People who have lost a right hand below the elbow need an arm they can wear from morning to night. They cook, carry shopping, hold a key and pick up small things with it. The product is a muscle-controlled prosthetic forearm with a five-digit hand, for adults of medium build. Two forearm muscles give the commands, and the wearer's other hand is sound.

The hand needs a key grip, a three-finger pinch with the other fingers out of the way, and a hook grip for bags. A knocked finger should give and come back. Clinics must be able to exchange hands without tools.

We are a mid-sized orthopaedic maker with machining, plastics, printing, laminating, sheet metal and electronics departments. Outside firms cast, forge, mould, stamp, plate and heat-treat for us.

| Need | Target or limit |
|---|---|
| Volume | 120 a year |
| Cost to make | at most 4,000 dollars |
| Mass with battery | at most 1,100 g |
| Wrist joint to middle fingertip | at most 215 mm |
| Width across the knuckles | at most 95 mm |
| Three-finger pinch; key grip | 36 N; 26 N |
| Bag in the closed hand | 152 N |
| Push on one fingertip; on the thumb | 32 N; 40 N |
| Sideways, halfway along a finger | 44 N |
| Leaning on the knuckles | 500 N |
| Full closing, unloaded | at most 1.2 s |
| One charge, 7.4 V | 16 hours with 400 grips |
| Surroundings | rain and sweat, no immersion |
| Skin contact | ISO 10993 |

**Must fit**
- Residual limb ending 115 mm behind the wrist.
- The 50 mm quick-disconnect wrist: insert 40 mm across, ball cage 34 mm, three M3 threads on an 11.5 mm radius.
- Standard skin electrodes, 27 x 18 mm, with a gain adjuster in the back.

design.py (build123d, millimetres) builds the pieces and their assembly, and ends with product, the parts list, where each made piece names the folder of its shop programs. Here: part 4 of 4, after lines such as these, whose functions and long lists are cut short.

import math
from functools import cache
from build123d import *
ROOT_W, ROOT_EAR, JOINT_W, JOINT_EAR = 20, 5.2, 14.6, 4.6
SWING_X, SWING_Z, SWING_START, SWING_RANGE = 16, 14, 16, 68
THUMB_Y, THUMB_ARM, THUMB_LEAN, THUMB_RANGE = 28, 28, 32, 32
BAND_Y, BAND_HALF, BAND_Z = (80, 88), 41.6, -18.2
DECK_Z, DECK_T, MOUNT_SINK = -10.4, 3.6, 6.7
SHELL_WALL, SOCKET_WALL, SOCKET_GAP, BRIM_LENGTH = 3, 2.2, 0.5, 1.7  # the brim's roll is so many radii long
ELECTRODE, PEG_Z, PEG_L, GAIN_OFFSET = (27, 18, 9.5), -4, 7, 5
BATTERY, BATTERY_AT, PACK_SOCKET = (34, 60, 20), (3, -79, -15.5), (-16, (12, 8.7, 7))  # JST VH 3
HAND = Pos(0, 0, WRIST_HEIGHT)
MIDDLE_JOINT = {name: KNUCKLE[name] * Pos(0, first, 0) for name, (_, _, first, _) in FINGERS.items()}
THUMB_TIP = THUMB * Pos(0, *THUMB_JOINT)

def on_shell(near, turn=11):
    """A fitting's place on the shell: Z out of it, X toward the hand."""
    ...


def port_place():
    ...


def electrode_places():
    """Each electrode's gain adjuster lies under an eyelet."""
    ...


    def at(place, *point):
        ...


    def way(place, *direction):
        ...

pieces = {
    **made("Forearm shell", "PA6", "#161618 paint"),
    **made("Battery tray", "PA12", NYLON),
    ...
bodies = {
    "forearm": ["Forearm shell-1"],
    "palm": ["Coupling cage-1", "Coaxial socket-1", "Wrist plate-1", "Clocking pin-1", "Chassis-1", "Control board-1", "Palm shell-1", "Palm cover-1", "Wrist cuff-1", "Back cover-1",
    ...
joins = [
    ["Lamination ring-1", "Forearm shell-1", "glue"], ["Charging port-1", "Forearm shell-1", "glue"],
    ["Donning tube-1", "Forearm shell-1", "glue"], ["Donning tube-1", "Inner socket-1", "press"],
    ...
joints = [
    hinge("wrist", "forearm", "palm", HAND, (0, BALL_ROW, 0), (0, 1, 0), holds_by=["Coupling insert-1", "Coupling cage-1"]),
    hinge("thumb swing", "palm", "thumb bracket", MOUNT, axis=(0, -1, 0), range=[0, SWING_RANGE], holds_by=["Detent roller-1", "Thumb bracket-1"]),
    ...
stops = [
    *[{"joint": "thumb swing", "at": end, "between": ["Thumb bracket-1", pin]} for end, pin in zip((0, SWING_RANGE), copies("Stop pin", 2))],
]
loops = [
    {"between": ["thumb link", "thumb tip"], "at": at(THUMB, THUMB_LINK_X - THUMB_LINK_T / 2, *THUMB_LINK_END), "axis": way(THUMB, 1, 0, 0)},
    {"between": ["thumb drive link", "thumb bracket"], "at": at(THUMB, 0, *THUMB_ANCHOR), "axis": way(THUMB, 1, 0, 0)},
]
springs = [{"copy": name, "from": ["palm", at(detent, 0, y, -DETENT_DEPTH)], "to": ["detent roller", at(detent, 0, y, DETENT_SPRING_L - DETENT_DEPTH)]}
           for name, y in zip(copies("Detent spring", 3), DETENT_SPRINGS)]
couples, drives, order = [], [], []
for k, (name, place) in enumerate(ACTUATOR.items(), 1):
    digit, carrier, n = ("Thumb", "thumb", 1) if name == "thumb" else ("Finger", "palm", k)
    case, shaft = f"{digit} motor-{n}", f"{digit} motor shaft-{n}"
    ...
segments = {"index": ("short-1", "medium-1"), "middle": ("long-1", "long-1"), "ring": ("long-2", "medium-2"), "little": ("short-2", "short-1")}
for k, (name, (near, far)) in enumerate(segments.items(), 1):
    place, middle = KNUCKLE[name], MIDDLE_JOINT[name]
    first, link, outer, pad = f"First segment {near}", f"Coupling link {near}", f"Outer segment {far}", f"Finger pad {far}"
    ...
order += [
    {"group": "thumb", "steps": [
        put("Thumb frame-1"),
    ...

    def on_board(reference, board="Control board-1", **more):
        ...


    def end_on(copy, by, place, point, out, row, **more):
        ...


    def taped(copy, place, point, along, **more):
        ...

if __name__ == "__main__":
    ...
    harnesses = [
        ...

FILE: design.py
        {"name": "Supply lead", "after": "Charging port-1",
         "ends": {"port": end_on("Charging port-1", "lead", HAND * port_place(), (15.5, 0, -5), (1, 0, 0), (0, 1, 0), pitch=2), "wrist": on_board("J1", "Fuse board-1")},
         "holds": {"wall": taped("Forearm shell-1", HAND * on_shell((-3, -98, 42), 0), (0, 0, -SHELL_WALL - 2), (1, 0, 0))},
         "runs": [["port", 46, "wall", 116, at(HAND, -10, -76, 24), at(HAND, -4, -70, 12), at(HAND, 8, -82, 14), at(HAND, 14, -72, 16), at(HAND, 4, -58, 10), "wrist"]],
         "wires": [["VBAT", "port.1", "wrist.1", "AWG20 silicone red", 4], ["GND", "port.2", "wrist.2", "AWG20 silicone black", 4]]},
        *[{"name": f"Electrode lead {k}", "after": "Charging port-1",
           "ends": {"electrode": end_on(f"Electrode-{k}", "spring", HAND * place, (ELECTRODE[0] / 2, 0, -0.6), (1, 0, 0), (0, 1, 0), pitch=1),
                    "wrist": on_board(f"J{k + 2}", "Fuse board-1", keyed="the sockets are numbered; changing them over swaps opening and closing")},
           "holds": {"wall": taped("Forearm shell-1", HAND * on_shell(wall, turn), (0, 0, -SHELL_WALL - 1), (1, 0, 0)),
                     "bay": taped("Forearm shell-1", HAND * on_shell(bay, turn), (0, 0, -SHELL_WALL - 1), (1, 0, 0))},
           "runs": [{"via": ["electrode", length, at(HAND, *point), "wall",
                             44, "bay", 118, *(at(HAND, BATTERY_AT[0] + side * x, y, z) for x, y, z in ((22, -82, 2), (12, -73, 24), (21, -62, 4), (14, -48, 8))), "wrist"],
                     "cover": "bonded"}],
           "wires": [[net, f"electrode.{pin}", f"wrist.{pin}", "AWG28 grey", 0.005] for pin, net in enumerate((f"V_{signal}", f"EMG_{signal}", "GND"), 1)]}
          for k, place, (signal, side, length, point, wall, bay, turn) in zip((1, 2), electrode_places(), (
              ("OPEN", -1, 134, (-12, -205, 46), (-33, -140, 12), (-30, -100, 12), -4), ("CLOSE", 1, 102, (26, -180, -17), (42, -135, -10), (43, -98, 6), 14)))],
    ]

    product = {
        "name": "Myoelectric below-elbow prosthesis with a five-motor hand",
        "yearly": 120,
        "pieces": pieces, "bodies": bodies, "joins": joins, "joints": joints, "stops": stops, "loops": loops, "couples": couples, "springs": springs,
        "followers": [{"joint": "thumb detent", "between": ["Detent roller-1", "Thumb bracket-1"], "toward": -1}],
        # A closed fist presses the cover's rubber hem back; the thumb folds its boot's web, and presses on the soft rim of the well
        "bends": [*[["Palm cover-1", f"First segment {near}"] for near, _ in segments.values()],
                  *[["Thumb boot-1", f"Thumb shell {side}-1"] for side in ("front", "back")], ["Palm cover-1", "Thumb boot-1"], ["Palm cover-1", "Thumb shell back-1"]],
        "drives": drives, "order": order, "harnesses": harnesses,
        # A bag of 152 N hangs on the four first segments in the hook grip; the thumb presses with 26 N
        "tools": [*[{"on": f"First segment {near}", "at": at(MIDDLE_JOINT[name], 0, -13, 9), "payload_kg": 3.9} for name, (near, _) in segments.items()],
                  {"on": "Thumb pad-1", "at": at(THUMB_TIP * Rot(THUMB_LEAN, 0, 0), 0, 30, 8.7), "payload_kg": 2.65}],
        "carries": [{"on": ["Chassis-1"], "newtons": 152, "way": [0, 1, 0]}],  # it comes in through the closed fingers
        "show": [
            {"move": {"index": 55, "middle": 62, "ring": 70, "little": 75}, "seconds": 0.8},
            {"move": {"thumb": 20.6}, "seconds": 0.5},  # key grip
            {"move": {"thumb": 0, "index": 0, "middle": 0, "ring": 0, "little": 0}, "seconds": 0.8},
            {"move": {"thumb swing": SWING_RANGE, "wrist": -70}, "seconds": 0.9},
            {"move": {"thumb": 6.5}, "seconds": 0.2},  # the thumb takes its place, and its screw locks it there
            {"move": {"index": 42.8, "middle": 41, "ring": 80, "little": 85}, "seconds": 0.9},  # tripod grip: the thumb's round end nests between two fingertips
            {"move": {"index": 0, "middle": 0, "ring": 0, "little": 0}, "seconds": 0.9},
            {"move": {"thumb": THUMB_RANGE}, "seconds": 0.7},
            {"move": {"thumb": 0, "thumb swing": 0, "wrist": 0}, "seconds": 1},
        ],
        "stands": False, "mounted": ["Inner socket-1"],  # it hangs on the wearer's limb
        "spec": {"grams": 1100, "volts": 7.4,
                 # What the nuts must give for 36 N between two fingers and the thumb, and 26 N in the key grip, with the pivots' friction
                 "work": [{"drive": name, "by": "motor", "out": f"{name} nut", "travel": stroke, "newtons": thrust, "rated": torque}
                          for name, stroke, thrust, torque in (("index", 15, 195, 2200), ("middle", 15, 195, 2200), ("thumb", 9, 200, 4200))],
                 "loads": [{"on": "Chassis-1", "newtons": 500, "way": [0, -1, 0], "at": at(HAND, 0, BAND_Y[1], DECK_Z)},  # leaning on the knuckles
                           {"on": "Outer segment long-1", "newtons": 32, "way": [0, 0, -1], "at": at(MIDDLE_JOINT["middle"], 0, 34, 5)},
                           {"on": "First segment long-1", "newtons": 44, "way": [-1, 0, 0], "at": at(MIDDLE_JOINT["middle"], JOINT_W / 2, 0, 0)},
                           {"on": "Thumb tip-1", "newtons": 40, "way": way(THUMB_TIP * Rot(THUMB_LEAN, 0, 0), 0, 0, -1), "at": at(THUMB_TIP * Rot(THUMB_LEAN, 0, 0), 0, 28, 5)}]},
    }
